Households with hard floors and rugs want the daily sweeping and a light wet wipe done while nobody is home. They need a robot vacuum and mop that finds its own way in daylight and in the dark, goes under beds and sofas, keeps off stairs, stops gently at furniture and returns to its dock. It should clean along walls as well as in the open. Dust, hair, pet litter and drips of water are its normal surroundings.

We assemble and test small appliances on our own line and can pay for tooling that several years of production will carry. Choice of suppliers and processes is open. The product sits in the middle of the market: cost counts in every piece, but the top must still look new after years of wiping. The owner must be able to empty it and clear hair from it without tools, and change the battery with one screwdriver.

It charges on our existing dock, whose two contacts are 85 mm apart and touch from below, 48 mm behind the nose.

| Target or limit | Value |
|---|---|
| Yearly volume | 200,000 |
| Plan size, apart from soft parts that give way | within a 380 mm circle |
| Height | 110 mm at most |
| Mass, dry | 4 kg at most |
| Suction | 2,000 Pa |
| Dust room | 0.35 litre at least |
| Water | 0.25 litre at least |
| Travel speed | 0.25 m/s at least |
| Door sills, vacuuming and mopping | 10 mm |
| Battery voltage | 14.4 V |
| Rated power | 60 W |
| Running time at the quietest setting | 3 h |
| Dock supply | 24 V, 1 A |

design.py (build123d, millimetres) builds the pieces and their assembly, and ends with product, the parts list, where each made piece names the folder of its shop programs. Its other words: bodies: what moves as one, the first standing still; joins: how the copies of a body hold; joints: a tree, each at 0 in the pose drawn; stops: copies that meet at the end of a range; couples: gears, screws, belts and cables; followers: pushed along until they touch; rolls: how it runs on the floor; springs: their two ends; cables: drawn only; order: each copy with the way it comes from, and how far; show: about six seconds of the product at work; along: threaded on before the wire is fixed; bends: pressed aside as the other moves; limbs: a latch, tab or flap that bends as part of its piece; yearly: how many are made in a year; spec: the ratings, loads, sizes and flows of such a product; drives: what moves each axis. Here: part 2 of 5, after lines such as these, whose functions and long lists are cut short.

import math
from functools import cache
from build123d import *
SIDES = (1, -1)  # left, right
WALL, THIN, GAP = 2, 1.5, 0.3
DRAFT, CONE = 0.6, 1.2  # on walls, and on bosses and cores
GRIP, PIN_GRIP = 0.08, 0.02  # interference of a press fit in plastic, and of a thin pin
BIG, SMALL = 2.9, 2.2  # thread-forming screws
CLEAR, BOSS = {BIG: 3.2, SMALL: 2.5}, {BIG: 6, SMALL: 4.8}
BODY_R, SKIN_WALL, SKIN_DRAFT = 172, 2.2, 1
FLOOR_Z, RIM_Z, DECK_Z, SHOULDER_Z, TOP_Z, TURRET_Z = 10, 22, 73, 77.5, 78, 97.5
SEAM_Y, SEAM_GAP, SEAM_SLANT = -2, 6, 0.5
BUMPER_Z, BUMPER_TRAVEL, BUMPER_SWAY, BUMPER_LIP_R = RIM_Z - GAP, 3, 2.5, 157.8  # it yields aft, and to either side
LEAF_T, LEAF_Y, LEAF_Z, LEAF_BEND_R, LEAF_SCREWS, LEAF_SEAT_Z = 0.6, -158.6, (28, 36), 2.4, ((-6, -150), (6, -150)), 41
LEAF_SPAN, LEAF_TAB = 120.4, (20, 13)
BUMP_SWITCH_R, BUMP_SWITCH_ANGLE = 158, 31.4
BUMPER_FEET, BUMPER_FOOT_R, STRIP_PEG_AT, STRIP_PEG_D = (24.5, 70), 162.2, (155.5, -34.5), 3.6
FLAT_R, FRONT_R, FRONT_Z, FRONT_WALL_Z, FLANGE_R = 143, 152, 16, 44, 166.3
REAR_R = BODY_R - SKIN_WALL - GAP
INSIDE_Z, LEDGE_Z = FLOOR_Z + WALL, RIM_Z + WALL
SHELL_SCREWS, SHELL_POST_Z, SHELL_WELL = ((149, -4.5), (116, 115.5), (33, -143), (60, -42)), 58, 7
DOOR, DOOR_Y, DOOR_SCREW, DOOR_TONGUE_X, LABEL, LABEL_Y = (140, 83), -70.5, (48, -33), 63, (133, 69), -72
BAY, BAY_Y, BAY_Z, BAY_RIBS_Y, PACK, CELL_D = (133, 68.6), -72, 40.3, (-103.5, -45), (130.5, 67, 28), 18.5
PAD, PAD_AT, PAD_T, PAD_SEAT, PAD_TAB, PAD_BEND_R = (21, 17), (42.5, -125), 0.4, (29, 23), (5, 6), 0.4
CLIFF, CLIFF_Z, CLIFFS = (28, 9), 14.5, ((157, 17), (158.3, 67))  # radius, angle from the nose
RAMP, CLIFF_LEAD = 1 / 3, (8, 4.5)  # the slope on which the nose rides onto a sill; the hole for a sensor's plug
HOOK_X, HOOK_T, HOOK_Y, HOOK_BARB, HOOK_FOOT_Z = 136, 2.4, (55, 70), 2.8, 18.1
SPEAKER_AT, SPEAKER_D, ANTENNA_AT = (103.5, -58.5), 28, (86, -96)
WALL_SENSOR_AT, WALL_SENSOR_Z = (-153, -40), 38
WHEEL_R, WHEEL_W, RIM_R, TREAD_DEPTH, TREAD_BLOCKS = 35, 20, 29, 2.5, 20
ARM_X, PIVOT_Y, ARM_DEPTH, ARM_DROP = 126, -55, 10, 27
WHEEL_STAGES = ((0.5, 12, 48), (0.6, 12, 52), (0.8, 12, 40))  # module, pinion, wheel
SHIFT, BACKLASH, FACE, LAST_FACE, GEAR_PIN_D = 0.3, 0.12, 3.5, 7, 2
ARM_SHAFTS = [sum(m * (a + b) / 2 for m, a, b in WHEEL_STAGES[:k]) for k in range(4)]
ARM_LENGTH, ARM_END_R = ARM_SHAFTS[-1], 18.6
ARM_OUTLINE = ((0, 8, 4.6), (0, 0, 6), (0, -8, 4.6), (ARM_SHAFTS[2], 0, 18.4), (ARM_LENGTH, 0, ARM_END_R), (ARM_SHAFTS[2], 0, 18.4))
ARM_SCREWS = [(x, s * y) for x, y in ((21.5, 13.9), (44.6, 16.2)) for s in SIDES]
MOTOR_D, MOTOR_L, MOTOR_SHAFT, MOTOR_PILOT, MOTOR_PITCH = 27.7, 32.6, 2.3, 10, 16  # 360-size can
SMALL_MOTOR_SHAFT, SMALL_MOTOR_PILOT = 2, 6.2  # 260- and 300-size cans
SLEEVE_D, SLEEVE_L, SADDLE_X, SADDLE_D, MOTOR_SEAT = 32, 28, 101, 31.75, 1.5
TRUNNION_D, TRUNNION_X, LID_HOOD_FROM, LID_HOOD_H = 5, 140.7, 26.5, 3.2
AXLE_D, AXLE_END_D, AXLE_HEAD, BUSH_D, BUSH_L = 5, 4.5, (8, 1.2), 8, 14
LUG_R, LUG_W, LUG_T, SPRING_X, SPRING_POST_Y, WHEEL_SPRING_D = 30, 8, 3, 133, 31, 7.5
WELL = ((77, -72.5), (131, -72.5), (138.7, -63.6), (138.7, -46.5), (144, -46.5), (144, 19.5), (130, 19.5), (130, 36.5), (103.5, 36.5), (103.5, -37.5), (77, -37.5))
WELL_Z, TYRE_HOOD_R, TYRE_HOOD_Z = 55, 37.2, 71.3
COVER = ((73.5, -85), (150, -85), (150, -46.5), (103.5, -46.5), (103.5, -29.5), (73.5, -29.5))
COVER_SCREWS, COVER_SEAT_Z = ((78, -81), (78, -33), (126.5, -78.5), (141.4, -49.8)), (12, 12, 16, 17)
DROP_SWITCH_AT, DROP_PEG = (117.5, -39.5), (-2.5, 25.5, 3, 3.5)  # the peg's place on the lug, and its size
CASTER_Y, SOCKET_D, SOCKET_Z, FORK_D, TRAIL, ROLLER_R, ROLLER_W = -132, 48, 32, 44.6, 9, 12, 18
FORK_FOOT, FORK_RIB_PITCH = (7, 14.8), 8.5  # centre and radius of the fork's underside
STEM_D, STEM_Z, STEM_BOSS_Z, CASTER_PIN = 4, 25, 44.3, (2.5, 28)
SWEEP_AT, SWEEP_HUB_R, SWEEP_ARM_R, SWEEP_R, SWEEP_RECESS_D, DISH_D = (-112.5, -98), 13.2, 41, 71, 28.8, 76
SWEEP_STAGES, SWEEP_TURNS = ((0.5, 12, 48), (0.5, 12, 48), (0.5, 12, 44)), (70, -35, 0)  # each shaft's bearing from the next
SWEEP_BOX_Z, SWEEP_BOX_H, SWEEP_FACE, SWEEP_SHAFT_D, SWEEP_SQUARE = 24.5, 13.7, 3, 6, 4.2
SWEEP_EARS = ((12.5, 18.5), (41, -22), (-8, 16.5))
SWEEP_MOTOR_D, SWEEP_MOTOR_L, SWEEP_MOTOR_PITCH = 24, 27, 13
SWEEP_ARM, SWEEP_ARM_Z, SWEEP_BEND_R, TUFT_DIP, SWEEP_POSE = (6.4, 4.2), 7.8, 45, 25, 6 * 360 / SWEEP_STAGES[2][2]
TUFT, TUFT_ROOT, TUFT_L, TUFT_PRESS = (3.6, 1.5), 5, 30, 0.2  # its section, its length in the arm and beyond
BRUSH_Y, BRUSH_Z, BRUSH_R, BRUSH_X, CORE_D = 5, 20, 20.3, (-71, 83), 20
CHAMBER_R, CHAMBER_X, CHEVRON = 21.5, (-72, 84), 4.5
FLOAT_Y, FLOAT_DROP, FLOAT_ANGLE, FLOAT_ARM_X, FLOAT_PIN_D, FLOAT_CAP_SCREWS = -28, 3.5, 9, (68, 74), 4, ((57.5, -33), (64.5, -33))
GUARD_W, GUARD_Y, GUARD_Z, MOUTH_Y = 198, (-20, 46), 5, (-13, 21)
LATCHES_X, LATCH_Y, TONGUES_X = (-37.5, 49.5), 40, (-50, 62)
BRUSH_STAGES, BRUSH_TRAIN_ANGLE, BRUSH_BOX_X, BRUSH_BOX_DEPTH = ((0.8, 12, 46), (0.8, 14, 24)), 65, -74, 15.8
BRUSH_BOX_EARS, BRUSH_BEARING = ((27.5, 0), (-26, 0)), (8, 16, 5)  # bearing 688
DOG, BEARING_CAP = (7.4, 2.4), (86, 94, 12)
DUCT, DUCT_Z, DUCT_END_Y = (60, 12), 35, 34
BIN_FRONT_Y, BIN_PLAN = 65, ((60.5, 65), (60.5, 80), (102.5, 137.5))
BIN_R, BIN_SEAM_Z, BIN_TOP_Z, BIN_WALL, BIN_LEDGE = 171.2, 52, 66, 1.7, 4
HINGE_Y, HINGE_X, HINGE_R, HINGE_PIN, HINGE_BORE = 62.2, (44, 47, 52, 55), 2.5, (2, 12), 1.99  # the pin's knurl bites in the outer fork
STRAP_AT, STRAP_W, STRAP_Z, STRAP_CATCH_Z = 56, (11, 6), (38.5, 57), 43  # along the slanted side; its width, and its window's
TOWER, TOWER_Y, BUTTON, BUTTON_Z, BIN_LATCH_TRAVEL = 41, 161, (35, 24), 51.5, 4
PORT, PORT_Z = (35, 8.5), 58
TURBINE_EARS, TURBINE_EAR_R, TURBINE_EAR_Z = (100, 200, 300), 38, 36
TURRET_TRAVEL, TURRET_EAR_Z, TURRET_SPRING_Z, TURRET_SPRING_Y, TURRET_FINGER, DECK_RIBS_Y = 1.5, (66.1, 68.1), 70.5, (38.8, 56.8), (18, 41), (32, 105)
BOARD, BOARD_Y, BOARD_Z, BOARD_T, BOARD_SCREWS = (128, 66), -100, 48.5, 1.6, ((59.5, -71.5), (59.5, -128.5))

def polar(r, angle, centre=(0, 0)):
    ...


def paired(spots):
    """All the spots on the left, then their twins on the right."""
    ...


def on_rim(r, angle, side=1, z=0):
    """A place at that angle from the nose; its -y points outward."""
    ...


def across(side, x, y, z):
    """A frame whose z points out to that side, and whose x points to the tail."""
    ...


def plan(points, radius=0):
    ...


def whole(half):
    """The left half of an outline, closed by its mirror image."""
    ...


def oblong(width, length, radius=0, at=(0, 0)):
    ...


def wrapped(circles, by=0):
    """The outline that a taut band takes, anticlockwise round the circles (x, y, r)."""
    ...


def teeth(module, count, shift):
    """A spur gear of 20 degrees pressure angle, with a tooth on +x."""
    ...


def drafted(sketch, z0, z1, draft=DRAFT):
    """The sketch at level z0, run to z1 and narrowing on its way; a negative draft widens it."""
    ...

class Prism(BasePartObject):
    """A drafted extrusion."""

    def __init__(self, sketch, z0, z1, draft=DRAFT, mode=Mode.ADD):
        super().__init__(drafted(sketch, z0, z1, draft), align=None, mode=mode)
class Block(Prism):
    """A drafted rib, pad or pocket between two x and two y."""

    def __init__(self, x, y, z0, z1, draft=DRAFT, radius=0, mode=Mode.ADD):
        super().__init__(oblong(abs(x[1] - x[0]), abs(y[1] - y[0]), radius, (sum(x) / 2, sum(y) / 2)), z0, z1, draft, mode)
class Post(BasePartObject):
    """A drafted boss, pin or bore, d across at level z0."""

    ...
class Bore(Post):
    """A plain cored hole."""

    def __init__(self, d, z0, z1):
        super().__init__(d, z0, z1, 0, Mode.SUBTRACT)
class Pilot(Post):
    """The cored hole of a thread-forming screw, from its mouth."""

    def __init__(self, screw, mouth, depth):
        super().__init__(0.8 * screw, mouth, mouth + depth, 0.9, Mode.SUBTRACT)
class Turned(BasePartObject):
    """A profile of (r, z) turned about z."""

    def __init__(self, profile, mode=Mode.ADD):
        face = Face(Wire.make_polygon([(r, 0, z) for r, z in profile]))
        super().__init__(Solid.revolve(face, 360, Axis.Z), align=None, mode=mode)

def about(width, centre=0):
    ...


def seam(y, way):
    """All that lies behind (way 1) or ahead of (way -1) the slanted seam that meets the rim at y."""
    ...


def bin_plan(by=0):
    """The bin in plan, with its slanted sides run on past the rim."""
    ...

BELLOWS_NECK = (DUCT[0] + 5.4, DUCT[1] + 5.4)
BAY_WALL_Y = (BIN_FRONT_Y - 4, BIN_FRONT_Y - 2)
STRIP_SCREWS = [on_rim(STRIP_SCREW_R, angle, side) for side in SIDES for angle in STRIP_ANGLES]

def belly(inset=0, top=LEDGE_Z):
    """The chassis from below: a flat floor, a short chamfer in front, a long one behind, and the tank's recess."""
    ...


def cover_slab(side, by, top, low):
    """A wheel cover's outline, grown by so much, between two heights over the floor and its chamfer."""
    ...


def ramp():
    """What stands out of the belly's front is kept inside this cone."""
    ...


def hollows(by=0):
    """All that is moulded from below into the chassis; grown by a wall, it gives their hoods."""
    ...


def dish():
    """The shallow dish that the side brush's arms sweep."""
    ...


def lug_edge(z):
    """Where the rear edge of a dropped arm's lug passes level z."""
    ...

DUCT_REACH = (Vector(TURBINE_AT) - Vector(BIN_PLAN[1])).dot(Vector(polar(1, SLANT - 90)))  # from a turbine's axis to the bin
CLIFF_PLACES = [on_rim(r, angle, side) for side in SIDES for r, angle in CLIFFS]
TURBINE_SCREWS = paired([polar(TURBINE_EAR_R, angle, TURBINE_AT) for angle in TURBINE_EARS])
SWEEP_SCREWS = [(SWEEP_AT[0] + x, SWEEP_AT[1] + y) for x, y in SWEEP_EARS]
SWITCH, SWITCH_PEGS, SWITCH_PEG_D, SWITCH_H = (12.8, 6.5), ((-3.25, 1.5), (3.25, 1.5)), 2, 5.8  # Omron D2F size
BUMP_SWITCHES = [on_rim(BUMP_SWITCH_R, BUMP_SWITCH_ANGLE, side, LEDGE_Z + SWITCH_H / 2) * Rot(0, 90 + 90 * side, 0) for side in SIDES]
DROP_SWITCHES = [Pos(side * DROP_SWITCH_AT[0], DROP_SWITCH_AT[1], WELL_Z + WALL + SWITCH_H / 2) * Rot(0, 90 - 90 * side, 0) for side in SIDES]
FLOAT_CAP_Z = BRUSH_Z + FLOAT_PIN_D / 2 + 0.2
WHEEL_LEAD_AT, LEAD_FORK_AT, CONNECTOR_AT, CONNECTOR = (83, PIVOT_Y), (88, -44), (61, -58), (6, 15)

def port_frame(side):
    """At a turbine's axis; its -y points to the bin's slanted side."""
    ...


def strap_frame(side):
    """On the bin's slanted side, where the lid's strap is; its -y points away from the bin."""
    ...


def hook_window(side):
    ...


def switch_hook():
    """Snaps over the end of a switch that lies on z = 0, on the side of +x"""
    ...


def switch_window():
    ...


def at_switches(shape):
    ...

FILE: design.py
def make_chassis():
    with BuildPart() as chassis:
        add(belly())
        # Flange over the bumper's strip, front wall, and what bulges out under the flange
        with BuildSketch(Plane.XY.offset(RIM_Z)):
            Circle(FLANGE_R)
            add(seam(SEAM_Y + 0.5, -1), mode=Mode.INTERSECT)
            # Notches for the bumper's bosses, and windows for its strip's pegs
            for boss in STRIP_SCREWS:
                add(oblong(BOSS[SMALL] + 2 * BUMPER_SWAY, BOSS[SMALL] + BUMPER_TRAVEL + 1, 1.5, (boss.position.X, boss.position.Y + BUMPER_TRAVEL / 2 - 0.5)), mode=Mode.SUBTRACT)
            for x, y in paired([STRIP_PEG_AT]):
                add(oblong(STRIP_PEG_D + 2 * BUMPER_SWAY, STRIP_PEG_D + BUMPER_TRAVEL + 0.15, 1.5, (x, y + BUMPER_TRAVEL / 2 + 0.05)), mode=Mode.SUBTRACT)
        extrude(amount=WALL)
        with BuildPart():
            Post(2 * FRONT_R + 0.8, LEDGE_Z, FRONT_WALL_Z, DRAFT)
            Block(about(400), (-200, WELL[0][1] - 0.5), LEDGE_Z, FRONT_WALL_Z, mode=Mode.INTERSECT)
        with BuildPart():
            with Locations(*CLIFF_PLACES):
                Block(about(CLIFF[0] + 3), about(CLIFF[1] + 6, 1.5), LEDGE_Z, CLIFF_Z, radius=5)
            with Locations((0, CASTER_Y)):
                Post(SOCKET_D + 2 * WALL, LEDGE_Z, FRONT_Z - 1)
            add(ramp(), mode=Mode.INTERSECT)
        with Locations(SWEEP_AT):
            Post(SWEEP_RECESS_D + 2.6, LEDGE_Z, CLIFF_Z)
        add(belly(WALL, FRONT_WALL_Z + 1), mode=Mode.SUBTRACT)
        Block(about(LEAF_TAB[0] + 1), (LEAF_Y, -FLAT_R), LEAF_SEAT_Z, FRONT_WALL_Z + 1, -DRAFT, mode=Mode.SUBTRACT)
        with Locations(*(on_rim(FRONT_R, BUMP_SWITCH_ANGLE, side) for side in SIDES)):
            Block(about(SWITCH[0] + 2), (-2, 5), LEDGE_Z, FRONT_WALL_Z + 1, -DRAFT, mode=Mode.SUBTRACT)
        with Locations(SWEEP_AT):
            Post(SWEEP_RECESS_D - 1, FRONT_Z + WALL, LEDGE_Z + 1, -DRAFT, Mode.SUBTRACT)
            Prism(wrapped(SWEEP_OUTLINE, 1), LEDGE_Z, FRONT_WALL_Z + 1, -DRAFT, Mode.SUBTRACT)
            with Locations(*SWEEP_EARS):
                Post(9, LEDGE_Z, FRONT_WALL_Z + 1, -DRAFT, Mode.SUBTRACT)

        # Hoods, walls and bosses
        with BuildPart():
            Prism(plan(bin_plan(2.8)), RIM_Z, BIN_TOP_Z)
            Prism(plan(bin_plan(0.7)), RIM_Z, BIN_TOP_Z, -DRAFT, Mode.SUBTRACT)
            Block(about(2 * BIN_PLAN[0][0] + 1), (BAY_WALL_Y[0] - 1, BIN_FRONT_Y), RIM_Z, BIN_TOP_Z, -DRAFT, mode=Mode.SUBTRACT)
            Block(about(2 * BIN_PLAN[0][0] + 5.6), BAY_WALL_Y, RIM_Z, BIN_TOP_Z)
            Post(2 * REAR_R, RIM_Z, BIN_TOP_Z, SKIN_DRAFT, Mode.INTERSECT)
            with Locations(port_frame(1), port_frame(-1)):
                Block(about(PORT[0] + 10), about(12, -DUCT_REACH + 2), PORT_Z - 8, BIN_TOP_Z + 1, -DRAFT, mode=Mode.SUBTRACT)
            # Room for the lid's straps and hinges
            for side in SIDES:
                with Locations(strap_frame(side)):
                    Block((-side * (STRAP_W[0] / 2 + 4), side * 25), (-6, 2), STRAP_Z[0] - 1, BIN_TOP_Z + 1, -DRAFT, mode=Mode.SUBTRACT)
                Block((side * (HINGE_X[0] - THIN), side * (HINGE_X[-1] + 1)), (55, 70), BIN_SEAM_Z - HINGE_R - THIN, BIN_TOP_Z + 1, -DRAFT, mode=Mode.SUBTRACT)
            Block(about(BELLOWS_NECK[0]), (55, 70), DUCT_Z - BELLOWS_NECK[1] / 2, BIN_TOP_Z + 1, -DRAFT, mode=Mode.SUBTRACT)
        with BuildPart():
            add(hollows(WALL))
            with Locations(*paired(SHELL_SCREWS)):
                Post(SHELL_WELL + 3.4, FLOOR_Z, SHELL_POST_Z, 0.8)
            for spots, top, screw in ((paired(COVER_SCREWS), LEDGE_Z + 0.4, SMALL), (paired([DOOR_SCREW]), RIM_Z, SMALL), (paired(BOARD_SCREWS), BOARD_Z, SMALL), (TURBINE_SCREWS, TURBINE_EAR_Z, BIG),
                                      (SWEEP_SCREWS, SWEEP_BOX_Z, BIG), (LEAF_SCREWS, LEAF_SEAT_Z, SMALL), ([WALL_SENSOR_AT], WALL_SENSOR_Z, SMALL), ([(0, CASTER_Y)], STEM_BOSS_Z, BIG)):
                with Locations(*spots):
                    Post(BOSS[screw] + 2 * (spots[0] == (0, CASTER_Y)), top, FLOOR_Z, -0.8)
            for spot, z in zip(paired(COVER_SCREWS), 2 * COVER_SEAT_Z):
                with Locations(spot):
                    Post(BOSS[SMALL] + 5.4, FLOOR_Z, z + 2 * THIN - 0.2)
            for side in SIDES:
                for x, y in FLOAT_CAP_SCREWS:
                    Block(about(BOSS[SMALL], side * x), (BAY_Y + BAY[1] / 2, y + 2.4), FLOOR_Z, FLOAT_CAP_Z)
                Block(about(3.4, side * (FLOAT_ARM_X[0] - 2)), (BAY_Y + BAY[1] / 2, FLOAT_Y + 4.5), FLOOR_Z, FLOAT_CAP_Z)
                Block((side * (SPRING_X - 3), side * (SPRING_X + 0.9)), (19.5, SPRING_POST_Y), FLOOR_Z, WHEEL_R + LUG_R - 4.5)
                with Locations((side * SPRING_X, SPRING_POST_Y)):
                    Post(5.4, FLOOR_Z, DECK_Z - 0.4, DRAFT)
                # Ties, where a boss stands close to a wall
                Block((side * (WELL[4][0] + 1), side * SHELL_SCREWS[0][0]), about(9.6, SHELL_SCREWS[0][1]), FLOOR_Z, WELL_Z)
                Block((side * WELL[2][0], side * (WELL[4][0] + 1)), (WELL[2][1] + 6, WELL[3][1]), FLOOR_Z, LEDGE_Z, 0)
                for (x, y), top in ((COVER_SCREWS[1], LEDGE_Z + 0.4), (DOOR_SCREW, RIM_Z)):
                    Block(about(4, side * x), (y - 4, y), FLOOR_Z, top)
                with Locations(on_rim(math.hypot(*SHELL_SCREWS[2]), math.degrees(math.atan2(SHELL_SCREWS[2][0], -SHELL_SCREWS[2][1])), side)):
                    Block(about(9.6), (-4.2, 0), FLOOR_Z, FRONT_WALL_Z)
            Block(about(19), about(3.4, BAY_Y - BAY[1] / 2 - 2.3), FLOOR_Z, SOCKET_Z + WALL)
            add(belly(1).fuse(drafted(oblong(400, 400), RIM_Z + 1, TOP_Z, 0)), mode=Mode.INTERSECT)
        add([*hollows(), dish()], mode=Mode.SUBTRACT)

        # Wheel wells: saddles for the sleeves, the arms' upper stops, and slots for the lugs and their pegs
        for side in SIDES:
            with BuildPart():
                Block(about(3, side * SADDLE_X), (WELL[0][1] - 0.5, WELL[-1][1] + 0.3), WELL_Z + 1, WHEEL_R + 1)
                with Locations(across(side, 0, PIVOT_Y, WHEEL_R)):
                    Bore(SADDLE_D, 90, 130)
            Block(about(6, side * (ARM_X + 5)), about(4, PIVOT_Y + ARM_LENGTH), WELL_Z + 1, WHEEL_R + ARM_END_R - 0.02, 0)
            Block((side * (ARM_X - DROP_PEG[3] - 0.5), side * ARM_X), about(DROP_PEG[2] + 1, PIVOT_Y + DROP_PEG[0]), WELL_Z - 0.01, WELL_Z + WALL, 0, mode=Mode.SUBTRACT)
            Block((side * (ARM_X - 0.2), side * (SPRING_X + 5)), (PIVOT_Y - 6, lug_edge(WELL_Z + WALL)), WELL_Z - 0.01, WELL_Z + WALL, 0, mode=Mode.SUBTRACT)
            # Hook for the tank, with a foot that carries it
            x, (front, back) = side * HOOK_X, HOOK_Y
            Prism(plan([(x + side * dx, y) for dx, y in ((HOOK_T / 2, front - 3), (HOOK_T / 2, back), (-HOOK_T / 2, back), (-HOOK_T / 2 - HOOK_BARB, back - 3), (-HOOK_T / 2 - HOOK_BARB, back - 4), (-HOOK_T / 2, back - 4), (-HOOK_T / 2, front - 3))]), LEDGE_Z, FLOOR_Z + 1.5)
            Block((x, x + side * (HOOK_T / 2 + 3.2)), (back - 10.5, back - 0.5), HOOK_FOOT_Z - 3, HOOK_FOOT_Z, 0)
            add(hook_window(side), mode=Mode.SUBTRACT)
        with Locations(*(place * Pos(*peg) for place in BUMP_SWITCHES + DROP_SWITCHES for peg in SWITCH_PEGS)):
            Post(SWITCH_PEG_D - 0.1, -SWITCH_H / 2 - 0.1, SWITCH_H / 2 + 0.1, 0)
        add(at_switches(switch_hook()))
        add(at_switches(switch_window()), mode=Mode.SUBTRACT)
        # Ribs that centre the battery in its bay
        with Locations(*paired([(BAY[0] / 2, y) for y in BAY_RIBS_Y])):
            Block(about(BAY[0] - PACK[0] - 0.3), about(1.6), BAY_Z + 1, FRONT_Z)
        # Forks that hold the turbines' leads
        with Locations(*paired([polar(way * 2.4, -43, LEAD_FORK_AT) for way in SIDES])):
            Post(2.4, WELL_Z + WALL, WELL_Z + WALL + 7)

        # Openings: bin, brush head, cliff sensors, pads, the door's tongues and the leads
        Prism(plan(bin_plan(-BIN_LEDGE + GAP)), RIM_Z - 0.01, LEDGE_Z + 0.01, 0, Mode.SUBTRACT)
        Prism(plan(bin_plan(-BIN_LEDGE + GAP)), LEDGE_Z - THIN, LEDGE_Z + 0.01, -45, Mode.SUBTRACT)  # the ledge's lead-in
        Block(about(GUARD_W + 2), (GUARD_Y[0] - 1.8, GUARD_Y[1] + 1), FLOOR_Z, INSIDE_Z, 0, 4, Mode.SUBTRACT)
        with Locations(*CLIFF_PLACES):
            Block(about(CLIFF[0] + 0.1), about(CLIFF[1] + 0.1), RIM_Z, FLOOR_Z + 1, -DRAFT, 4, Mode.SUBTRACT)
            Block(about(CLIFF_LEAD[0]), about(CLIFF_LEAD[1]), RIM_Z, LEDGE_Z, 0, 1, Mode.SUBTRACT)
        with Locations(*paired([PAD_AT])):
            Block(about(PAD_SEAT[0]), about(PAD_SEAT[1]), FLOOR_Z, FLOOR_Z + 0.5, 0, 3, Mode.SUBTRACT)
            with Locations(*paired([(PAD[0] / 2 + PAD_BEND_R + PAD_T / 2 - 0.2, 0)])):
                Block(about(1.4), about(PAD_TAB[0] + 0.1), FLOOR_Z, INSIDE_Z, 0, mode=Mode.SUBTRACT)
        with Locations(*paired([(DOOR_TONGUE_X, DOOR_Y - DOOR[1] / 2)])):
            Block(about(7), (-3, 4.3), INSIDE_Z, FRONT_Z, 0, mode=Mode.SUBTRACT)
        with Locations(*paired([WHEEL_LEAD_AT])):
            Block(about(7), about(16), WELL_Z, WELL_Z + WALL, 0, 2, Mode.SUBTRACT)
        with Locations(CONNECTOR_AT):
            Block(about(CONNECTOR[0] + 0.2), about(CONNECTOR[1] + 0.2), BAY_Z, BAY_Z + WALL, 0, mode=Mode.SUBTRACT)
        # The speaker sounds down through the left wheel's well
        with Locations(SPEAKER_AT):
            Post(SPEAKER_D + 3, WELL_Z + WALL, WELL_Z + 2 * WALL)
            Bore(SPEAKER_D + 0.3, WELL_Z + WALL, WELL_Z + 2 * WALL)
            with Locations((4, 0)):
                Bore(8, WELL_Z, WELL_Z + WALL)
        with Locations(SWEEP_AT):
            Bore(SWEEP_SHAFT_D + 3.6, FRONT_Z, FRONT_Z + WALL)
        with Locations((0, CASTER_Y)):
            Bore(STEM_D + 0.2, SOCKET_Z, STEM_BOSS_Z)
        with Locations(*paired([(sum(FLOAT_ARM_X) / 2 - 6, FLOAT_Y)])):
            Block(about(7), about(FLOAT_PIN_D + 0.3), BRUSH_Z - FLOAT_PIN_D / 2 - 0.1, RIM_Z + 1, -DRAFT, mode=Mode.SUBTRACT)

        # Screw holes
        with Locations(*paired(SHELL_SCREWS)):
            Post(SHELL_WELL, FLOOR_Z, SHELL_POST_Z - WALL, 0.8, Mode.SUBTRACT)
            Bore(CLEAR[BIG], SHELL_POST_Z - WALL, SHELL_POST_Z)
        for (x, y), z in zip(paired(COVER_SCREWS), 2 * COVER_SEAT_Z):
            with Locations((x, y)):
                Bore(BOSS[SMALL] + 1.3, FLOOR_Z, z + THIN)
                Pilot(SMALL, z + THIN, 5.7)
        with Locations(*paired([DOOR_SCREW])):
            Bore(BOSS[SMALL] + 2, FLOOR_Z, INSIDE_Z + THIN)
            Pilot(SMALL, INSIDE_Z + THIN, 6.5)
        for spots, top, screw, depth in ((paired(BOARD_SCREWS), BOARD_Z, SMALL, 6.5), (TURBINE_SCREWS, TURBINE_EAR_Z, BIG, 10), (SWEEP_SCREWS, SWEEP_BOX_Z, BIG, 8.6), (LEAF_SCREWS, LEAF_SEAT_Z, SMALL, 7.9),
                                         ([WALL_SENSOR_AT], WALL_SENSOR_Z, SMALL, 7), (paired(FLOAT_CAP_SCREWS), FLOAT_CAP_Z, SMALL, 7)):
            with Locations(*spots):
                Pilot(screw, top, -depth)
    return chassis.part


def make_battery_door():
    front = DOOR_Y - DOOR[1] / 2
    with BuildPart() as door:
        Block(about(DOOR[0]), about(DOOR[1], DOOR_Y), FLOOR_Z, INSIDE_Z, 0, 3.8)
        Block(about(LABEL[0]), about(LABEL[1], LABEL_Y), FLOOR_Z, FLOOR_Z + 0.3, 0, 2, Mode.SUBTRACT)
        with Locations((0, CASTER_Y)):
            Bore(SOCKET_D + 0.4, FLOOR_Z, INSIDE_Z)
        with Locations(*paired([(DOOR_TONGUE_X, front)])):
            Block(about(6), (-2, 1.7), INSIDE_Z, INSIDE_Z + THIN, 0)
        with Locations(*paired([DOOR_SCREW])):
            Post(BOSS[SMALL] + 1.7, INSIDE_Z, INSIDE_Z + THIN, 0)
            Bore(4.6, FLOOR_Z, INSIDE_Z)
            Bore(CLEAR[SMALL], FLOOR_Z, RIM_Z)
    return door.part


def make_wheel_cover(side):
    with BuildPart() as cover:
        add(cover_slab(side, -0.1, WALL, 0))
        with BuildPart():
            for (x, y), z in zip(COVER_SCREWS, COVER_SEAT_Z):
                with Locations((side * x, y)):
                    Post(BOSS[SMALL] + 1.1, FLOOR_Z + 1, z + THIN)
            add(cover_slab(side, 3, 9, 0.5), mode=Mode.INTERSECT)
        # The lower saddle of the arm's sleeve, and the finger under its trunnion
        Block(about(3, side * SADDLE_X), about(15, PIVOT_Y - 1), FLOOR_Z + 1, RIM_Z + 1)
        with Locations(across(side, 0, PIVOT_Y, WHEEL_R)):
            Bore(SADDLE_D, 90, 130)
        Block((side * (WELL[2][0] - 0.1), side * (TRUNNION_X + 0.1)), about(TRUNNION_D, PIVOT_Y), FRONT_Z + 0.2, WHEEL_R - TRUNNION_D / 2 - 0.1)
        Block((side * ARM_X, side * (WELL[2][0] - 0.3)), about(2.4, COVER[2][1]), FLOOR_Z, RIM_Z, 0, mode=Mode.SUBTRACT)  # room for the dropped arm
        for (x, y), z in zip(COVER_SCREWS, COVER_SEAT_Z):
            with Locations((side * x, y)):
                Bore(4.4, FLOOR_Z, z)
                Bore(CLEAR[SMALL], FLOOR_Z, RIM_Z)
        if side < 0:
            add(dish(), mode=Mode.SUBTRACT)
            with Locations(SWEEP_AT):
                Bore(SWEEP_RECESS_D + 0.4, FLOOR_Z, RIM_Z)
    return cover.part


def make_left_wheel_cover():
    return make_wheel_cover(1)


def make_right_wheel_cover():
    return make_wheel_cover(-1)


PAD_BARB = (0.5, 1.95)  # how far it stands out, and above the pad's face


def make_charging_pad():
    """A plated plate with two barbed tabs that snap through the floor; the lead is soldered to one."""
    (width, height), (barb, neck) = PAD_TAB, PAD_BARB
    half = [(width / 2, PAD_T + PAD_BEND_R), (width / 2, neck), (width / 2 + barb, neck), (width / 2 - 0.5, height)]
    with BuildPart() as pad:
        Block(about(PAD[0]), about(PAD[1]), 0, PAD_T, 0, 1)
        with BuildSketch(Plane.XZ):
            with Locations((PAD[0] / 2, PAD_T + PAD_BEND_R)):
                Circle(PAD_BEND_R + PAD_T)
                Circle(PAD_BEND_R, mode=Mode.SUBTRACT)
                Rectangle(3, 3, align=(Align.MIN, Align.MAX), mode=Mode.INTERSECT)
        extrude(amount=width / 2, both=True)
        with BuildSketch(Plane.YZ.offset(PAD[0] / 2 + PAD_BEND_R)):
            add(plan(whole(half)))
        extrude(amount=PAD_T)
        mirror(about=Plane.YZ)
    return pad.part


def make_cliff_window():
    """Its face lies in the ramp."""
    face = Plane((0, 0, CLIFF_Z + (CLIFFS[0][0] - FRONT_R) * RAMP - 0.3), z_dir=(0, RAMP, 1))
    with BuildPart() as window:
        Block(about(CLIFF[0]), about(CLIFF[1]), RIM_Z, FLOOR_Z, radius=4)
        split(bisect_by=face)
        chamfer(window.faces().sort_by(Axis.Z)[0].edges(), 0.6)
        with BuildPart(mode=Mode.SUBTRACT):
            Block(about(CLIFF[0] - 2.4), about(CLIFF[1] - 2.4), RIM_Z, FLOOR_Z, radius=2.8)
            split(bisect_by=face.offset(1.2))
            Block(about(1.2), about(CLIFF[1]), RIM_Z - 2.6, FLOOR_Z, -DRAFT, mode=Mode.SUBTRACT)
        with BuildPart(mode=Mode.SUBTRACT):
            Block(about(1.1), about(CLIFF[1] + 1), FLOOR_Z, RIM_Z, 0)
            split(bisect_by=face.offset(0.5), keep=Keep.BOTTOM)
    return window.part


# ---------------------------------------------------------------- gears
# Teeth and pins of all gearcases get a plastic-safe synthetic grease before the lids go on.

def make_gear(wheel, pinion, face, length, bore, hub=0.0, hub_length=0.0):
    """A moulded wheel (module, teeth) on z = 0, cored to a web, with a pinion or a plain hub standing on it."""
    root = wheel[0] * (wheel[1] - 3.1)
    hub = hub or pinion[0] * (pinion[1] + 2.6) + 0.6
    with BuildPart() as gear:
        Prism(teeth(*wheel, -SHIFT), 0, face, 0)
        Turned([(hub / 2 + 0.2, 0), (root / 2 - 1.6, 0), (root / 2 - 1.8, face - 1.8), (hub / 2 + 0.4, face - 1.8)], mode=Mode.SUBTRACT)
        if pinion:
            Prism(teeth(*pinion, SHIFT), face, length, 0)
            Post(bore + 2, -0.2, 0, 0)
        else:
            Post(hub, face, hub_length)
        if bore:
            Bore(bore, -1, max(length, hub_length))
    return gear.part


def make_pinion(module, count, length, shaft=MOTOR_SHAFT):
    with BuildPart() as pinion:
        Prism(teeth(module, count, SHIFT), 0, length, 0)
        Bore(shaft - GRIP, 0, length)
        Post(shaft + 0.4, 0, 0.3, 45, Mode.SUBTRACT)
    return pinion.part


def wheel_of(stage):
    return stage[0], stage[2]


def pinion_of(stage):
    return stage[:2]


def make_motor_pinion():
    return make_pinion(*pinion_of(WHEEL_STAGES[0]), 4)


def make_first_gear():
    return make_gear(wheel_of(WHEEL_STAGES[0]), pinion_of(WHEEL_STAGES[1]), FACE, 2 * FACE + 0.6, GEAR_PIN_D + 0.15)


def make_second_gear():
    return make_gear(wheel_of(WHEEL_STAGES[1]), pinion_of(WHEEL_STAGES[2]), FACE, FACE + LAST_FACE + 0.6, GEAR_PIN_D + 0.15)


def make_axle_gear():
    return make_gear(wheel_of(WHEEL_STAGES[2]), None, LAST_FACE, LAST_FACE, AXLE_END_D - GRIP, 8, LAST_FACE + 0.2)


# ---------------------------------------------------------------- drive wheels

PLANE_A, PLANE_B = THIN + 0.3, THIN + 0.7 + FACE  # where the two rows of gears start in the arm
BUSH_FOOT, GEAR_PINS = PLANE_B - 0.2 - BUSH_L, ((-0.7, 12), (-1.6, 16))  # each pin's foot and length
WHEEL_MID, HUB_END, AXLE_END = -0.5 - WHEEL_W / 2, BUSH_FOOT - 0.2, PLANE_B + 0.1 + LAST_FACE


def make_gearcase(side):
    """The suspension arm: a tray for the gears, and a sleeve round the motor, on whose end it swings."""
    with BuildPart() as case:
        Prism(wrapped(ARM_OUTLINE), 0, ARM_DEPTH)
        Post(SLEEVE_D, 0, THIN, 0)
        Prism(plan([(-LUG_W / 2, 0), (LUG_W / 2, 0), (LUG_W / 2, side * (LUG_R + 4)), (-LUG_W / 2, side * (LUG_R + 4))], 3), 0, LUG_T, 0)
        with Locations((0, side * LUG_R)):
            Post(4.2, LUG_T, SPRING_X - ARM_X + 3.7)
        with Locations((DROP_PEG[0], side * DROP_PEG[1])):
            Post(DROP_PEG[2], 0, -DROP_PEG[3])
        Prism(wrapped(ARM_OUTLINE, -THIN), ARM_DEPTH, THIN, mode=Mode.SUBTRACT)
        Post(SLEEVE_D, 0, -SLEEVE_L, DRAFT)
        Post(MOTOR_D + 0.2, -MOTOR_SEAT, -SLEEVE_L, -DRAFT, Mode.SUBTRACT)
        Bore(MOTOR_PILOT + 0.1, -MOTOR_SEAT, THIN)
        with Locations((0, MOTOR_PITCH / 2), (0, -MOTOR_PITCH / 2)):
            Bore(2.7, -MOTOR_SEAT, THIN)
        with Locations(*ARM_SCREWS):
            Post(3.9, ARM_DEPTH, THIN, -CONE)
            Pilot(SMALL, ARM_DEPTH, -6)
        for x, (foot, _) in zip(ARM_SHAFTS[1:], GEAR_PINS):
            with Locations((x, 0)):
                Post(GEAR_PIN_D + 3, 0, foot - 0.8)
                Bore(GEAR_PIN_D - PIN_GRIP, foot, THIN)
        with Locations((ARM_LENGTH, 0)):
            Post(BUSH_D + 4, 0, BUSH_FOOT)
            with PolarLocations(0, 6, 30):
                Block((BUSH_D / 2 + 1, ARM_END_R - 1), about(1.2), 0, -5)
            Bore(BUSH_D - GRIP, BUSH_FOOT, THIN)
            for mouth, way in ((BUSH_FOOT, 1), (THIN, -1)):
                Post(BUSH_D - GRIP, mouth + way * 2.2, mouth, -5, Mode.SUBTRACT)
    return case.part


def make_left_gearcase():
    return make_gearcase(1)


def make_right_gearcase():
    return make_gearcase(-1)


def make_gearcase_lid():
    """With a hood over the last stage, and the trunnion that is the arm's outer bearing"""
    with BuildPart() as lid:
        Prism(wrapped(ARM_OUTLINE, -0.1), 0, LID_HOOD_H + WALL)
        fillet(lid.edges().group_by(Axis.Z)[-1], 0.8)
        Block((-20, LID_HOOD_FROM), about(60), WALL, 10, -DRAFT, mode=Mode.SUBTRACT)
        with BuildPart(mode=Mode.SUBTRACT):
            Prism(wrapped(ARM_OUTLINE, -THIN), 0, LID_HOOD_H)
            Block((-20, LID_HOOD_FROM + THIN), about(60), 0, LID_HOOD_H, -DRAFT, mode=Mode.SUBTRACT)
            with Locations(*ARM_SCREWS):
                Post(3.9, 0, LID_HOOD_H, -CONE, Mode.SUBTRACT)
        Post(TRUNNION_D, WALL, TRUNNION_X - ARM_X - ARM_DEPTH, 0)
        Bore(TRUNNION_D - 3, 0, 3)
        with Locations(*ARM_SCREWS):
            Post(CLEAR[SMALL] - 0.2, 0, LID_HOOD_H + WALL, -DRAFT, Mode.SUBTRACT)
        for x, (foot, length) in zip(ARM_SHAFTS[1:], GEAR_PINS):
            with Locations((x, 0)):
                Bore(GEAR_PIN_D + 0.05, 0, foot + length - ARM_DEPTH)
    return lid.part

def make_wheel_hub():
    """A dish whose flat face looks inboard; its rim is crowned to hold the tyre."""
    half, boss = WHEEL_W / 2, HUB_END - WHEEL_MID
    with BuildPart() as hub:
        Turned([(0, -half), (RIM_R - 0.4, -half), (RIM_R, 0), (RIM_R - 0.4, half), (RIM_R - 2, half), (RIM_R - 2.3, WALL - half), (5.2, WALL - half), (5, boss), (0, boss)])
        with PolarLocations(0, 6):
            Block((4.5, RIM_R - 1.5), about(1.4), WALL - half, boss - 1)
        Bore(AXLE_D - GRIP, -half, half)
        Bore(AXLE_HEAD[0] + 0.3, -half, AXLE_HEAD[1] - half)
    return hub.part


def make_tyre():
    half, base = WHEEL_W / 2, WHEEL_R - TREAD_DEPTH
    step = 360 / TREAD_BLOCKS
    with BuildPart() as tyre:
        Turned([(RIM_R - 0.4, -half), (base - 0.2, -half), (base, 0), (base - 0.2, half), (RIM_R - 0.4, half), (RIM_R, 0)])
        with BuildSketch(mode=Mode.PRIVATE) as block:
            Circle(WHEEL_R)
            add(plan([polar(base - 1, -0.3 * step), polar(WHEEL_R + 1, -0.22 * step), polar(WHEEL_R + 1, 0.22 * step), polar(base - 1, 0.3 * step)]), mode=Mode.INTERSECT)
        for way in SIDES:
            with PolarLocations(0, TREAD_BLOCKS, step / 2 * (way < 0)):
                Prism(block.sketch, 0, way * half)
    return tyre.part


AXLE_L = AXLE_END - WHEEL_MID + WHEEL_W / 2
AXLE_PROFILE = [(0, 0), (AXLE_HEAD[0] / 2 - 0.3, 0), (AXLE_HEAD[0] / 2, 0.3), (AXLE_HEAD[0] / 2, AXLE_HEAD[1]), (AXLE_D / 2, AXLE_HEAD[1]), (AXLE_D / 2, AXLE_L - LAST_FACE - 0.7),
                (AXLE_END_D / 2, AXLE_L - LAST_FACE - 0.2), (AXLE_END_D / 2, AXLE_L - 0.5), (AXLE_END_D / 2 - 0.3, AXLE_L), (0, AXLE_L)]


def make_axle():
    """Headed, and knurled where the hub and the gear sit."""
    with BuildPart() as axle:
        Turned(AXLE_PROFILE)
    return axle.part


def make_tube(outer, inner, length):
    with BuildPart() as tube:
        Post(outer, 0, length, 0)
        Bore(inner, 0, length)
    return tube.part


WHEEL_SPRING_ENDS = (PIVOT_Y + 2.1, SPRING_POST_Y - 2.2)
WHEEL_SPRING_TENSION = 4.5  # newtons of initial tension
SPRINGS = {  # wire, outside, active coils, free and fitted length, ends
    "wheel": (0.9, WHEEL_SPRING_D, 50, 57.3, round(WHEEL_SPRING_ENDS[1] - WHEEL_SPRING_ENDS[0], 1), "hooks"),
    "bin": (0.45, 5, 11, 26, BUTTON_Z - BUTTON[1] / 2 - RIM_Z, "closed"),
    "tank": (0.45, 5, 13, 29, 20, "closed"),
    "turret": (0.45, 4.5, 13, 27, round(TURRET_SPRING_Y[1] - TURRET_SPRING_Y[0], 1), "closed"),
}


def make_spring(name):
    wire, outer, _, _, length, _ = SPRINGS[name]
    return make_tube(outer, outer - 2 * wire, length)


def make_wheel_spring():
    return make_spring("wheel")


def make_bin_spring():
    return make_spring("bin")


def make_tank_spring():
    return make_spring("tank")


def make_turret_spring():
    return make_spring("turret")


# ---------------------------------------------------------------- caster

def barrel(by=0):
    """The caster's roller, seen from below."""
    with BuildSketch() as sketch:
        with BuildLine():
            end, half = ROLLER_R - 2.5 + by, ROLLER_W / 2 + by
            for way in SIDES:
                ThreePointArc((-half, way * end), (0, way * (ROLLER_R + by)), (half, way * end))
                Line((way * half, -end), (way * half, end))
        make_face()
    return sketch.sketch


def fork_cone(inset, low, high):
    with BuildPart() as cone:
        for y, r, z in ((*FORK_FOOT, low), (0, FORK_D / 2 - 0.3, high)):
            with BuildSketch(Plane.XY.offset(z)):
                with Locations(Pos(0, y) * Rot(0, 0, 90)):
                    Circle(r - inset)
        loft(ruled=True)
    return cone.part


def make_caster_fork():
    top, waist, low = SOCKET_Z - 3, 16, 7
    with BuildPart() as fork:
        add(fork_cone(0, low, waist))
        Post(FORK_D - 0.6, waist, top, -1)
        # Three ribs on the front slope
        with BuildPart():
            with GridLocations(FORK_RIB_PITCH, 0, 3, 1):
                Block(about(1.4), (-FORK_D, 0), waist, low)
            add(fork_cone(-0.7, low, waist), mode=Mode.INTERSECT)
            Post(FORK_D - 1, waist, low, mode=Mode.INTERSECT)
        # Cored from above, ahead of the roller and beside it
        with BuildPart(mode=Mode.SUBTRACT):
            add(fork_cone(2.2, low + 1.6, waist + 1.2))
            Post(FORK_D - 4.4, waist + 1.2, top + 1, -1)
            Block(about(50), about(4.4, TRAIL), low, ROLLER_R + 2.8, 1, mode=Mode.SUBTRACT)
            with Locations((0, TRAIL)):
                Prism(barrel(2.6), low, STEM_Z + 2.5, 1, Mode.SUBTRACT)
            Block(about(50), (13, 30), low, STEM_Z + 2.5, 1, mode=Mode.SUBTRACT)
        Post(STEM_D + 5, STEM_Z, SOCKET_Z - 1)
        Post(STEM_D + 1.6, SOCKET_Z - 1, SOCKET_Z - 0.05)
        with Locations((0, TRAIL)):
            Prism(barrel(0.8), low - 1, STEM_Z, 0.6, Mode.SUBTRACT)
            Block(about(ROLLER_W + 2), (5, FORK_D), low - 1, STEM_Z, mode=Mode.SUBTRACT)
        Bore(STEM_D - GRIP, STEM_Z, SOCKET_Z)
        Bore(7.4, STEM_Z, STEM_Z + 1.2)
        with Locations(across(1, 0, TRAIL, ROLLER_R)):
            Bore(CASTER_PIN[0] - GRIP, -30, 30)
    return fork.part


def make_caster_roller():
    half = ROLLER_W / 2
    with BuildPart() as roller:
        with BuildSketch(Plane.XZ):
            with Locations(Rot(0, 0, 90)):
                add(barrel())
            Rectangle(20, 30, align=(Align.MIN, Align.CENTER), mode=Mode.INTERSECT)
        revolve(axis=Axis.Z)
        for way in SIDES:
            Turned([(3, way * half), (8, way * half), (7.8, way), (3.2, way)], mode=Mode.SUBTRACT)
            Post(5, way * half, way * (half + 0.4), 30)
            Post(CASTER_PIN[0] + 0.2, way * 6, way * (half + 1), -2, Mode.SUBTRACT)
        Bore(CASTER_PIN[0] + 0.2, -half - 1, half + 1)
    return roller.part


CLIP_Z, CLIP_GROOVE = STEM_BOSS_Z + 0.4, (3.2, 0.65)
STEM_PROFILE = [(0, STEM_Z), (3.2, STEM_Z), (3.5, STEM_Z + 0.3), (3.5, STEM_Z + 1.2), (STEM_D / 2, STEM_Z + 1.2), (STEM_D / 2, CLIP_Z + 1.8), (STEM_D / 2 - 0.3, CLIP_Z + 2.2), (0, CLIP_Z + 2.2)]


def make_caster_stem():
    with BuildPart() as stem:
        Turned(STEM_PROFILE)
        Turned([(CLIP_GROOVE[0] / 2, CLIP_Z), (STEM_D, CLIP_Z), (STEM_D, CLIP_Z + CLIP_GROOVE[1]), (CLIP_GROOVE[0] / 2, CLIP_Z + CLIP_GROOVE[1])], mode=Mode.SUBTRACT)
    return stem.part


# ---------------------------------------------------------------- side brush

SWEEP_SHAFTS = [(0, 0)]  # motor, two idlers, output
for (module, small, large), bearing in zip(SWEEP_STAGES[::-1], SWEEP_TURNS[::-1]):
    SWEEP_SHAFTS.insert(0, polar(module * (small + large) / 2, bearing, SWEEP_SHAFTS[0]))
SWEEP_OUTLINE = ((0, 0, 14), (*SWEEP_SHAFTS[1], 14.7), (*SWEEP_SHAFTS[0], 11.4))
SWEEP_LEVELS = [THIN + 0.2 + k * (SWEEP_FACE + 0.4) for k in range(3)]  # the rows of gears, from the tray's underside
SWEEP_MOTOR_SCREWS = [polar(SWEEP_MOTOR_PITCH / 2, SWEEP_TURNS[0] + way * 90, SWEEP_SHAFTS[0]) for way in SIDES]
SWEEP_HUB_Z, SWEEP_KNOB = (5, 14.3), (3.2, 4.1)  # the neck and head of the knob that holds the brush


def make_sweep_case():
    """The side brush's gear tray"""
    with BuildPart() as case:
        Prism(wrapped(SWEEP_OUTLINE), 0, SWEEP_BOX_H)
        with Locations(*SWEEP_EARS):
            Post(9, 0, WALL, 0)
        Prism(wrapped([(*SWEEP_EARS[1], 4), (*SWEEP_SHAFTS[1], 6)]), 0, WALL, 0)
        Prism(wrapped(SWEEP_OUTLINE, -THIN), SWEEP_BOX_H, THIN, mode=Mode.SUBTRACT)
        with Locations(*SWEEP_EARS):
            Bore(CLEAR[BIG], 0, WALL)
        Post(SWEEP_SHAFT_D + 3.4, 0, SWEEP_HUB_Z[1] + 0.15 - SWEEP_BOX_Z)
        Post(SWEEP_SHAFT_D + 0.25, THIN, -12, mode=Mode.SUBTRACT)
        with Locations(SWEEP_SHAFTS[1]):
            Post(4.4, THIN, SWEEP_LEVELS[1] - 0.2)
        with Locations(*SWEEP_SHAFTS[1:3]):
            Post(GEAR_PIN_D + 3, 0, -2.5)
            Bore(GEAR_PIN_D - PIN_GRIP, -1.2, SWEEP_LEVELS[1])
    return case.part


def make_sweep_lid():
    """The lid carries the motor"""
    with BuildPart() as lid:
        Prism(wrapped(SWEEP_OUTLINE, -0.15), 0, THIN, 0)
        Prism(wrapped(SWEEP_OUTLINE, -THIN - 0.15), 0, -1, 0)
        Prism(wrapped(SWEEP_OUTLINE, -THIN - 1.15), 0, -1, 0, Mode.SUBTRACT)
        for spot, level in zip(SWEEP_SHAFTS[1:3], SWEEP_LEVELS[:0:-1]):
            with Locations(spot):
                Post(4.4, 0, level + SWEEP_FACE + 0.4 - SWEEP_BOX_H)
                Bore(GEAR_PIN_D + 0.05, -SWEEP_BOX_H, -0.7)
        with Locations(SWEEP_SHAFTS[0]):
            Bore(SMALL_MOTOR_PILOT + 0.1, 0, THIN)
        with Locations(*SWEEP_MOTOR_SCREWS):
            Bore(2.2, 0, THIN)
    return lid.part


def make_sweep_pinion():
    return make_pinion(*pinion_of(SWEEP_STAGES[0]), 4, SMALL_MOTOR_SHAFT)


def make_sweep_gear():
    return make_gear(wheel_of(SWEEP_STAGES[0]), pinion_of(SWEEP_STAGES[1]), SWEEP_FACE, 2 * SWEEP_FACE + 0.5, GEAR_PIN_D + 0.15)


SWEEP_SHAFT_TOP = SWEEP_BOX_Z + SWEEP_LEVELS[0] + SWEEP_FACE
SWEEP_SEAT_Z = SWEEP_HUB_Z[0] + 2


def make_sweep_shaft():
    """The last gear with its shaft, whose square end drives the brush."""
    neck, tip = SWEEP_SHAFT_TOP - SWEEP_HUB_Z[1] - 0.1, SWEEP_SHAFT_TOP - SWEEP_SEAT_Z - THIN
    with BuildPart() as shaft:
        add(make_gear(wheel_of(SWEEP_STAGES[2]), None, SWEEP_FACE, SWEEP_FACE, 0, SWEEP_SHAFT_D + 0.05, neck))
        Block(about(SWEEP_SQUARE), about(SWEEP_SQUARE), neck, tip, radius=0.6)
        Post(2.8, 0, neck - 4, mode=Mode.SUBTRACT)
        # The brush's web snaps over this knob
        (r, head), under = (d / 2 for d in SWEEP_KNOB), tip + THIN
        Turned([(0, tip - 1), (r, tip - 1), (r, under - 0.05), (head, under + head - r - 0.05), (head, under + 0.7), (head - 0.9, under + 1.6), (0, under + 1.6)])
    return shaft.part


ARM_TIP = (SWEEP_ARM_R, SWEEP_ARM_Z - SWEEP_BEND_R * (1 - math.cos(math.radians(TUFT_DIP))))  # (r, z) where an arm ends


def arm_line(start, past):
    """The middle of a side brush's arm in (r, z): level, curving down, and run on past its end."""
    knee = SWEEP_ARM_R - SWEEP_BEND_R * math.sin(math.radians(TUFT_DIP))
    with BuildLine(Plane.XZ, mode=Mode.PRIVATE) as line:
        Line((start, SWEEP_ARM_Z), (knee, SWEEP_ARM_Z))
        TangentArc((knee, SWEEP_ARM_Z), ARM_TIP, tangent=(1, 0))
        Line(ARM_TIP, polar(past, -TUFT_DIP, ARM_TIP))
    return line.wire()


def make_tuft(laid=True):
    """Free, its tip reaches 9 under the floor, which bends it flat."""
    (width, thick), root, neck = TUFT, polar(-TUFT_ROOT, -TUFT_DIP, ARM_TIP), SWEEP_ARM_R + 2
    bend = (ARM_TIP[1] - thick / 2 + TUFT_PRESS) / math.tan(math.radians(TUFT_DIP / 2))
    tips = [point for k in range(-2, 3) for point in ((SWEEP_R, 2 * k - 0.6), (SWEEP_R, 2 * k + 0.6), ((neck + SWEEP_R) / 2 - 4, 1.1 * k + 0.55))]
    with BuildPart() as tuft:
        with BuildLine(Plane.XZ):
            Line(root, ARM_TIP if laid else polar(TUFT_L, -TUFT_DIP, ARM_TIP))
            if laid:
                flat = (SWEEP_ARM_R + bend, thick / 2 - TUFT_PRESS)
                TangentArc(ARM_TIP, flat, tangent=polar(1, -TUFT_DIP))
                Line(flat, (SWEEP_R + 1, flat[1]))
        with BuildSketch(Plane((root[0], 0, root[1]), x_dir=(0, 1, 0), z_dir=(SWEEP_ARM_R - root[0], 0, ARM_TIP[1] - root[1]))):
            Rectangle(12, thick)
        sweep()
        Prism(plan([(root[0], -width / 2), (neck, -width / 2), *tips[:-1], (neck, width / 2), (root[0], width / 2)]), -20, FLOOR_Z, 0, Mode.INTERSECT)
    return tuft.part


def make_side_brush():
    low, top = SWEEP_HUB_Z
    with BuildPart(mode=Mode.PRIVATE) as arm:
        with BuildSketch(Plane(across(1, SWEEP_HUB_R - 3, 0, SWEEP_ARM_Z))):
            SlotOverall(*SWEEP_ARM)
        sweep(path=arm_line(SWEEP_HUB_R - 3, 2))
        Post(2 * SWEEP_ARM_R, -5, top, 0, Mode.INTERSECT)
        add(make_tuft(False), mode=Mode.SUBTRACT)
    with BuildPart() as brush:
        with BuildSketch(Plane.XZ):
            add(plan([(0, low), (SWEEP_HUB_R - 0.05, low), (SWEEP_HUB_R, SWEEP_ARM_Z), (SWEEP_HUB_R - 0.15, top), (0, top)]))
            fillet(vertices().group_by(Axis.Y)[0].sort_by(Axis.X)[-1], 2.5)
        revolve(axis=Axis.Z)
        with PolarLocations(0, 3):
            add(arm.part)
        Turned([(5, top), (SWEEP_HUB_R - 2, top), (SWEEP_HUB_R - 2.3, low + 4), (5.2, low + 4)], mode=Mode.SUBTRACT)
        Block(about(SWEEP_SQUARE + 0.1), about(SWEEP_SQUARE + 0.1), top, SWEEP_SEAT_Z + THIN, mode=Mode.SUBTRACT)
        Bore(5.4, low, SWEEP_SEAT_Z)
        Bore(SWEEP_KNOB[0] + 0.2, low, top)
    return brush.part


# ---------------------------------------------------------------- brush head

BRUSH_MID = sum(BRUSH_X) / 2
HOUSING_R = CHAMBER_R + WALL
BRUSH_BOX = Plane((BRUSH_BOX_X, BRUSH_Y, BRUSH_Z), x_dir=(0, -1, 0), z_dir=(-1, 0, 0)).location
BRUSH_SHAFTS = [polar(sum(m * (a + b) / 2 for m, a, b in BRUSH_STAGES[k:]), BRUSH_TRAIN_ANGLE) for k in range(3)]  # motor, idler, roller
BRUSH_OUTLINE = ((0, 0, 12.3), (*BRUSH_SHAFTS[1], 21), (*BRUSH_SHAFTS[0], 12.8), (*BRUSH_SHAFTS[1], 21))
BRUSH_MOTOR_SCREWS = [polar(MOTOR_PITCH / 2, BRUSH_TRAIN_ANGLE + way * 90, BRUSH_SHAFTS[0]) for way in SIDES]
BRUSH_LEVELS, BRUSH_FACE = (6.4, 11.3), 4  # the rows of gears in their case
TONGUE_W, TONGUE_Z, LATCH_CATCH = 8, (9, 10.5), 1.9
TAIL_Y = GUARD_Y[1] + 5
TAIL_Z = INSIDE_Z + (TAIL_Y - FLOAT_Y) * math.tan(math.radians(FLOAT_DROP))


def arch(r, x0, x1):
    """The roller's chamber between two x: a half round on two drafted legs."""
    with BuildPart() as tunnel:
        with BuildSketch(Plane.YZ.offset(x0)):
            with BuildLine():
                crown = CenterArc((BRUSH_Y, BRUSH_Z), r, 1, 178)
                feet = [(BRUSH_Y + way * (r + 0.15), INSIDE_Z) for way in SIDES]
                Polyline(crown @ 0, *feet, crown @ 1)
            make_face()
        extrude(amount=x1 - x0, dir=(1, 0, 0))
    return tunnel.part


def chamber():
    return arch(CHAMBER_R, *CHAMBER_X) & drafted(oblong(CHAMBER_X[1] - CHAMBER_X[0], 100, 0, (sum(CHAMBER_X) / 2, 0)), INSIDE_Z, WELL_Z)


def airway(by, y0, y1, draft=0):
    """The oval duct from the chamber to the bin, grown by so much."""
    return Plane.XZ * drafted(oblong(DUCT[0] + 2 * by, DUCT[1] + 2 * by, DUCT[0], (0, DUCT_Z)), -y0, -y1, draft)


def outward(x):
    return math.copysign(1, x)


def make_brush_housing():
    cap_from, cap_to, cap = BEARING_CAP
    front = BRUSH_Y - HOUSING_R - 0.15
    with BuildPart() as housing:
        add(arch(HOUSING_R, BRUSH_BOX_X, CHAMBER_X[1] + WALL + 1))
        Block((BRUSH_BOX_X - 5, CHAMBER_X[1] + WALL), about(100), INSIDE_Z, WELL_Z, mode=Mode.INTERSECT)
        add(airway(THIN + 0.3, BRUSH_Y, DUCT_END_Y, DRAFT))
        Block((CHAMBER_X[1], cap_to + WALL), about(cap + 2 * WALL, BRUSH_Y), INSIDE_Z, BRUSH_Z + cap / 2 + WALL)
        # Arms and pins on which the head floats
        for side in SIDES:
            Block((side * FLOAT_ARM_X[0], side * FLOAT_ARM_X[1]), (FLOAT_Y - 3, front + 1.5), BRUSH_Z - 3, BRUSH_Z + 3, 0)
            with Locations(across(side, 0, FLOAT_Y, BRUSH_Z)):
                Post(FLOAT_PIN_D, FLOAT_ARM_X[0] - 5.5, FLOAT_ARM_X[0], 0)
        Block((BRUSH_BOX_X, BRUSH_BOX_X + 7), (BRUSH_Y + CHAMBER_R, BRUSH_Y - BRUSH_BOX_EARS[1][0] + 3), INSIDE_Z, BRUSH_Z + 3)
        Block(about(3.6, BRUSH_BOX_X + 3.6), about(3.8, BRUSH_Y - BRUSH_BOX_EARS[1][0] - 0.6), INSIDE_Z, BRUSH_Z - 2.6, CONE, mode=Mode.SUBTRACT)
        # Ears for the guard's latches, with tails that the chassis catches when the head hangs, and the tongues in front
        for x in LATCHES_X:
            Block((x + outward(x) * LATCH_CATCH, x + outward(x) * 12), (BRUSH_Y + CHAMBER_R, GUARD_Y[1]), INSIDE_Z, INSIDE_Z + WALL, 0)
            with BuildPart():
                Block(about(WALL, x + outward(x) * 10), (BRUSH_Y + CHAMBER_R, TAIL_Y), INSIDE_Z, TAIL_Z + 4)
                Block(about(4, x + outward(x) * 10), (GUARD_Y[1] - 0.5, TAIL_Y + 1), INSIDE_Z, TAIL_Z, 3, mode=Mode.SUBTRACT)
        for x in TONGUES_X:
            with BuildSketch(Plane.YZ.offset(x)):
                add(plan([(front + WALL, INSIDE_Z), (front, INSIDE_Z), (front, TONGUE_Z[1]), (front - 0.8, TONGUE_Z[1]), (front - 0.8, TONGUE_Z[1] - 0.4), (front, TONGUE_Z[0]), (front + WALL, TONGUE_Z[0])]))
            extrude(amount=TONGUE_W / 2, both=True)
        add([chamber(), airway(0, DUCT_END_Y, BRUSH_Y, DRAFT)], mode=Mode.SUBTRACT)
        Block((CHAMBER_X[1] - 1, cap_to + 0.5), about(cap + 0.4, BRUSH_Y), INSIDE_Z, BRUSH_Z + cap / 2 + 0.05, mode=Mode.SUBTRACT)
        with Locations(BRUSH_BOX):
            Bore(BRUSH_BEARING[0] + 1, 0, -WALL - 1)
            with Locations(*BRUSH_BOX_EARS):
                Pilot(SMALL, 0, -6)
    return housing.part


def make_float_cap():
    (x0, y), (x1, _) = FLOAT_CAP_SCREWS
    with BuildPart() as cap:
        Block(about(x1 - x0 + 6), (-2.3, FLOAT_Y - y + 2.7), 0, WALL, 0, 1)
        with Locations(*paired([((x1 - x0) / 2, 0)])):
            Bore(CLEAR[SMALL], 0, WALL)
    return cap.part


def make_brush_gearcase():
    bore, seat, width = BRUSH_BEARING
    with BuildPart() as case:
        Prism(wrapped(BRUSH_OUTLINE), 0, BRUSH_BOX_DEPTH, 0.8)
        for ear in BRUSH_BOX_EARS:
            Prism(wrapped([(*ear, 3), (0, 6, 5)]), 0, THIN, 0)
        Prism(wrapped(BRUSH_OUTLINE, -THIN), BRUSH_BOX_DEPTH, THIN, 0.8, Mode.SUBTRACT)
        Prism(wrapped([(0, 0, seat / 2 + 1.6), (0, -2, seat / 2 + 1.5)]), THIN, width + 1, CONE)
        Bore(seat - GRIP, 1, 3.6)
        Post(seat - GRIP, 3.6, width + 1, -4, Mode.SUBTRACT)
        Post(seat - 2.4, 0, 1, -10, Mode.SUBTRACT)
        with Locations(BRUSH_SHAFTS[1]):
            Post(GEAR_PIN_D + 3, THIN, BRUSH_LEVELS[0] - 0.4)
            Bore(GEAR_PIN_D - PIN_GRIP, 1, BRUSH_LEVELS[0])
        with Locations(BRUSH_SHAFTS[0]):
            Bore(MOTOR_PILOT + 0.1, 0, THIN)
        with Locations(*BRUSH_MOTOR_SCREWS):
            Bore(2.7, 0, THIN)
        with Locations(*BRUSH_BOX_EARS):
            Bore(CLEAR[SMALL], 0, THIN)
    return case.part


def make_brush_gear_lid():
    with BuildPart() as lid:
        Prism(wrapped(BRUSH_OUTLINE, -0.15), 0, WALL, 0)
        Prism(wrapped([(0, 0, 10.6), (*polar(1, BRUSH_TRAIN_ANGLE + 180), 9.7)]), 0, -1, 0)
        with Locations(BRUSH_SHAFTS[1]):
            Bore(40, 0, -1)
            Bore(GEAR_PIN_D + 0.05, 0, 1.3)
        # This pad keeps the dog, and with it the bearing, against the seat's shoulder
        with Locations(polar(7.4, BRUSH_TRAIN_ANGLE + 180)):
            Post(3, 0, BRUSH_LEVELS[0] + BRUSH_FACE + GAP - BRUSH_BOX_DEPTH)
    return lid.part


def make_brush_pinion():
    return make_pinion(*pinion_of(BRUSH_STAGES[0]), BRUSH_FACE + 0.4)


def make_brush_idler():
    return make_gear(wheel_of(BRUSH_STAGES[0]), pinion_of(BRUSH_STAGES[1]), BRUSH_FACE, BRUSH_LEVELS[1] + BRUSH_FACE - BRUSH_LEVELS[0] + 0.2, GEAR_PIN_D + 0.15)


def make_drive_dog():
    """The roller's gear, with its journal and a cross that tapers so that the roller can be swung off it."""
    bore, _, width = BRUSH_BEARING
    collar = BRUSH_LEVELS[0] + BRUSH_FACE - width - 1
    end = BRUSH_LEVELS[0] + BRUSH_FACE + BRUSH_X[0] - BRUSH_BOX_X - 0.2
    with BuildPart() as dog:
        Prism(teeth(*wheel_of(BRUSH_STAGES[1]), -SHIFT), 0, BRUSH_FACE, 0)
        Post(bore + 2, BRUSH_FACE, collar, 0)
        Post(bore + 0.04, collar, collar + 3, 0)
        Post(bore + 0.04, collar + 3, end)
        with PolarLocations(0, 2, 0, 180):
            Block(about(DOG[0]), about(DOG[1]), end, end + 4.5, 8)
        Turned([(0, 0), (6, 0), (5.8, 1.8), (2, 1.8), (1.7, end - 1.5), (0, end - 1.5)], mode=Mode.SUBTRACT)
    return dog.part


TUBE_L, PLUG_FLANGE, ROLLER_PIN, ROLLER_PIN_IN = BRUSH_X[1] - BRUSH_X[0] - 2 * WALL, 24, (3, 20), 11


def make_roller_tube():
    return make_tube(CORE_D, CORE_D - 2 * WALL, TUBE_L)


def make_roller_plug(driven):
    spigot = CORE_D - 2 * WALL - 0.05
    with BuildPart() as plug:
        Post(PLUG_FLANGE, 0, WALL, 0)
        Post(spigot, WALL, WALL + 2.8, 0)
        Post(spigot, WALL + 2.8, WALL + 7, 2)
        if driven:
            with PolarLocations(0, 2, 0, 180):
                Block(about(spigot - 4), about(DOG[1] + 0.5), 0, 7, mode=Mode.SUBTRACT)
            with PolarLocations(5, 4, 45):
                Post(2, WALL + 7, 3, mode=Mode.SUBTRACT)
        else:
            Turned([(3.4, WALL), (spigot / 2 - 1.6, WALL), (spigot / 2 - 1.4, WALL + 7), (3.2, WALL + 7)], mode=Mode.SUBTRACT)
            Bore(ROLLER_PIN[0], 0, ROLLER_PIN_IN)
    return plug.part


def make_drive_plug():
    return make_roller_plug(True)


def make_idle_plug():
    return make_roller_plug(False)


BLADE_L, BRISTLE_L, SKIN_D, BRISTLE_FOOT, BRISTLE_ANGLES = TUBE_L - 1, TUBE_L - 6, CORE_D + 3.2, (7, 0.6), (90, 270)
ALONG = Rot(0, 90, 0)


def chevron(width, length):
    spine = [(-length / 2, -CHEVRON), (0, CHEVRON), (length / 2, -CHEVRON)]
    return plan([*((x, y - width / 2) for x, y in spine), *((x, y + width / 2) for x, y in reversed(spine))])
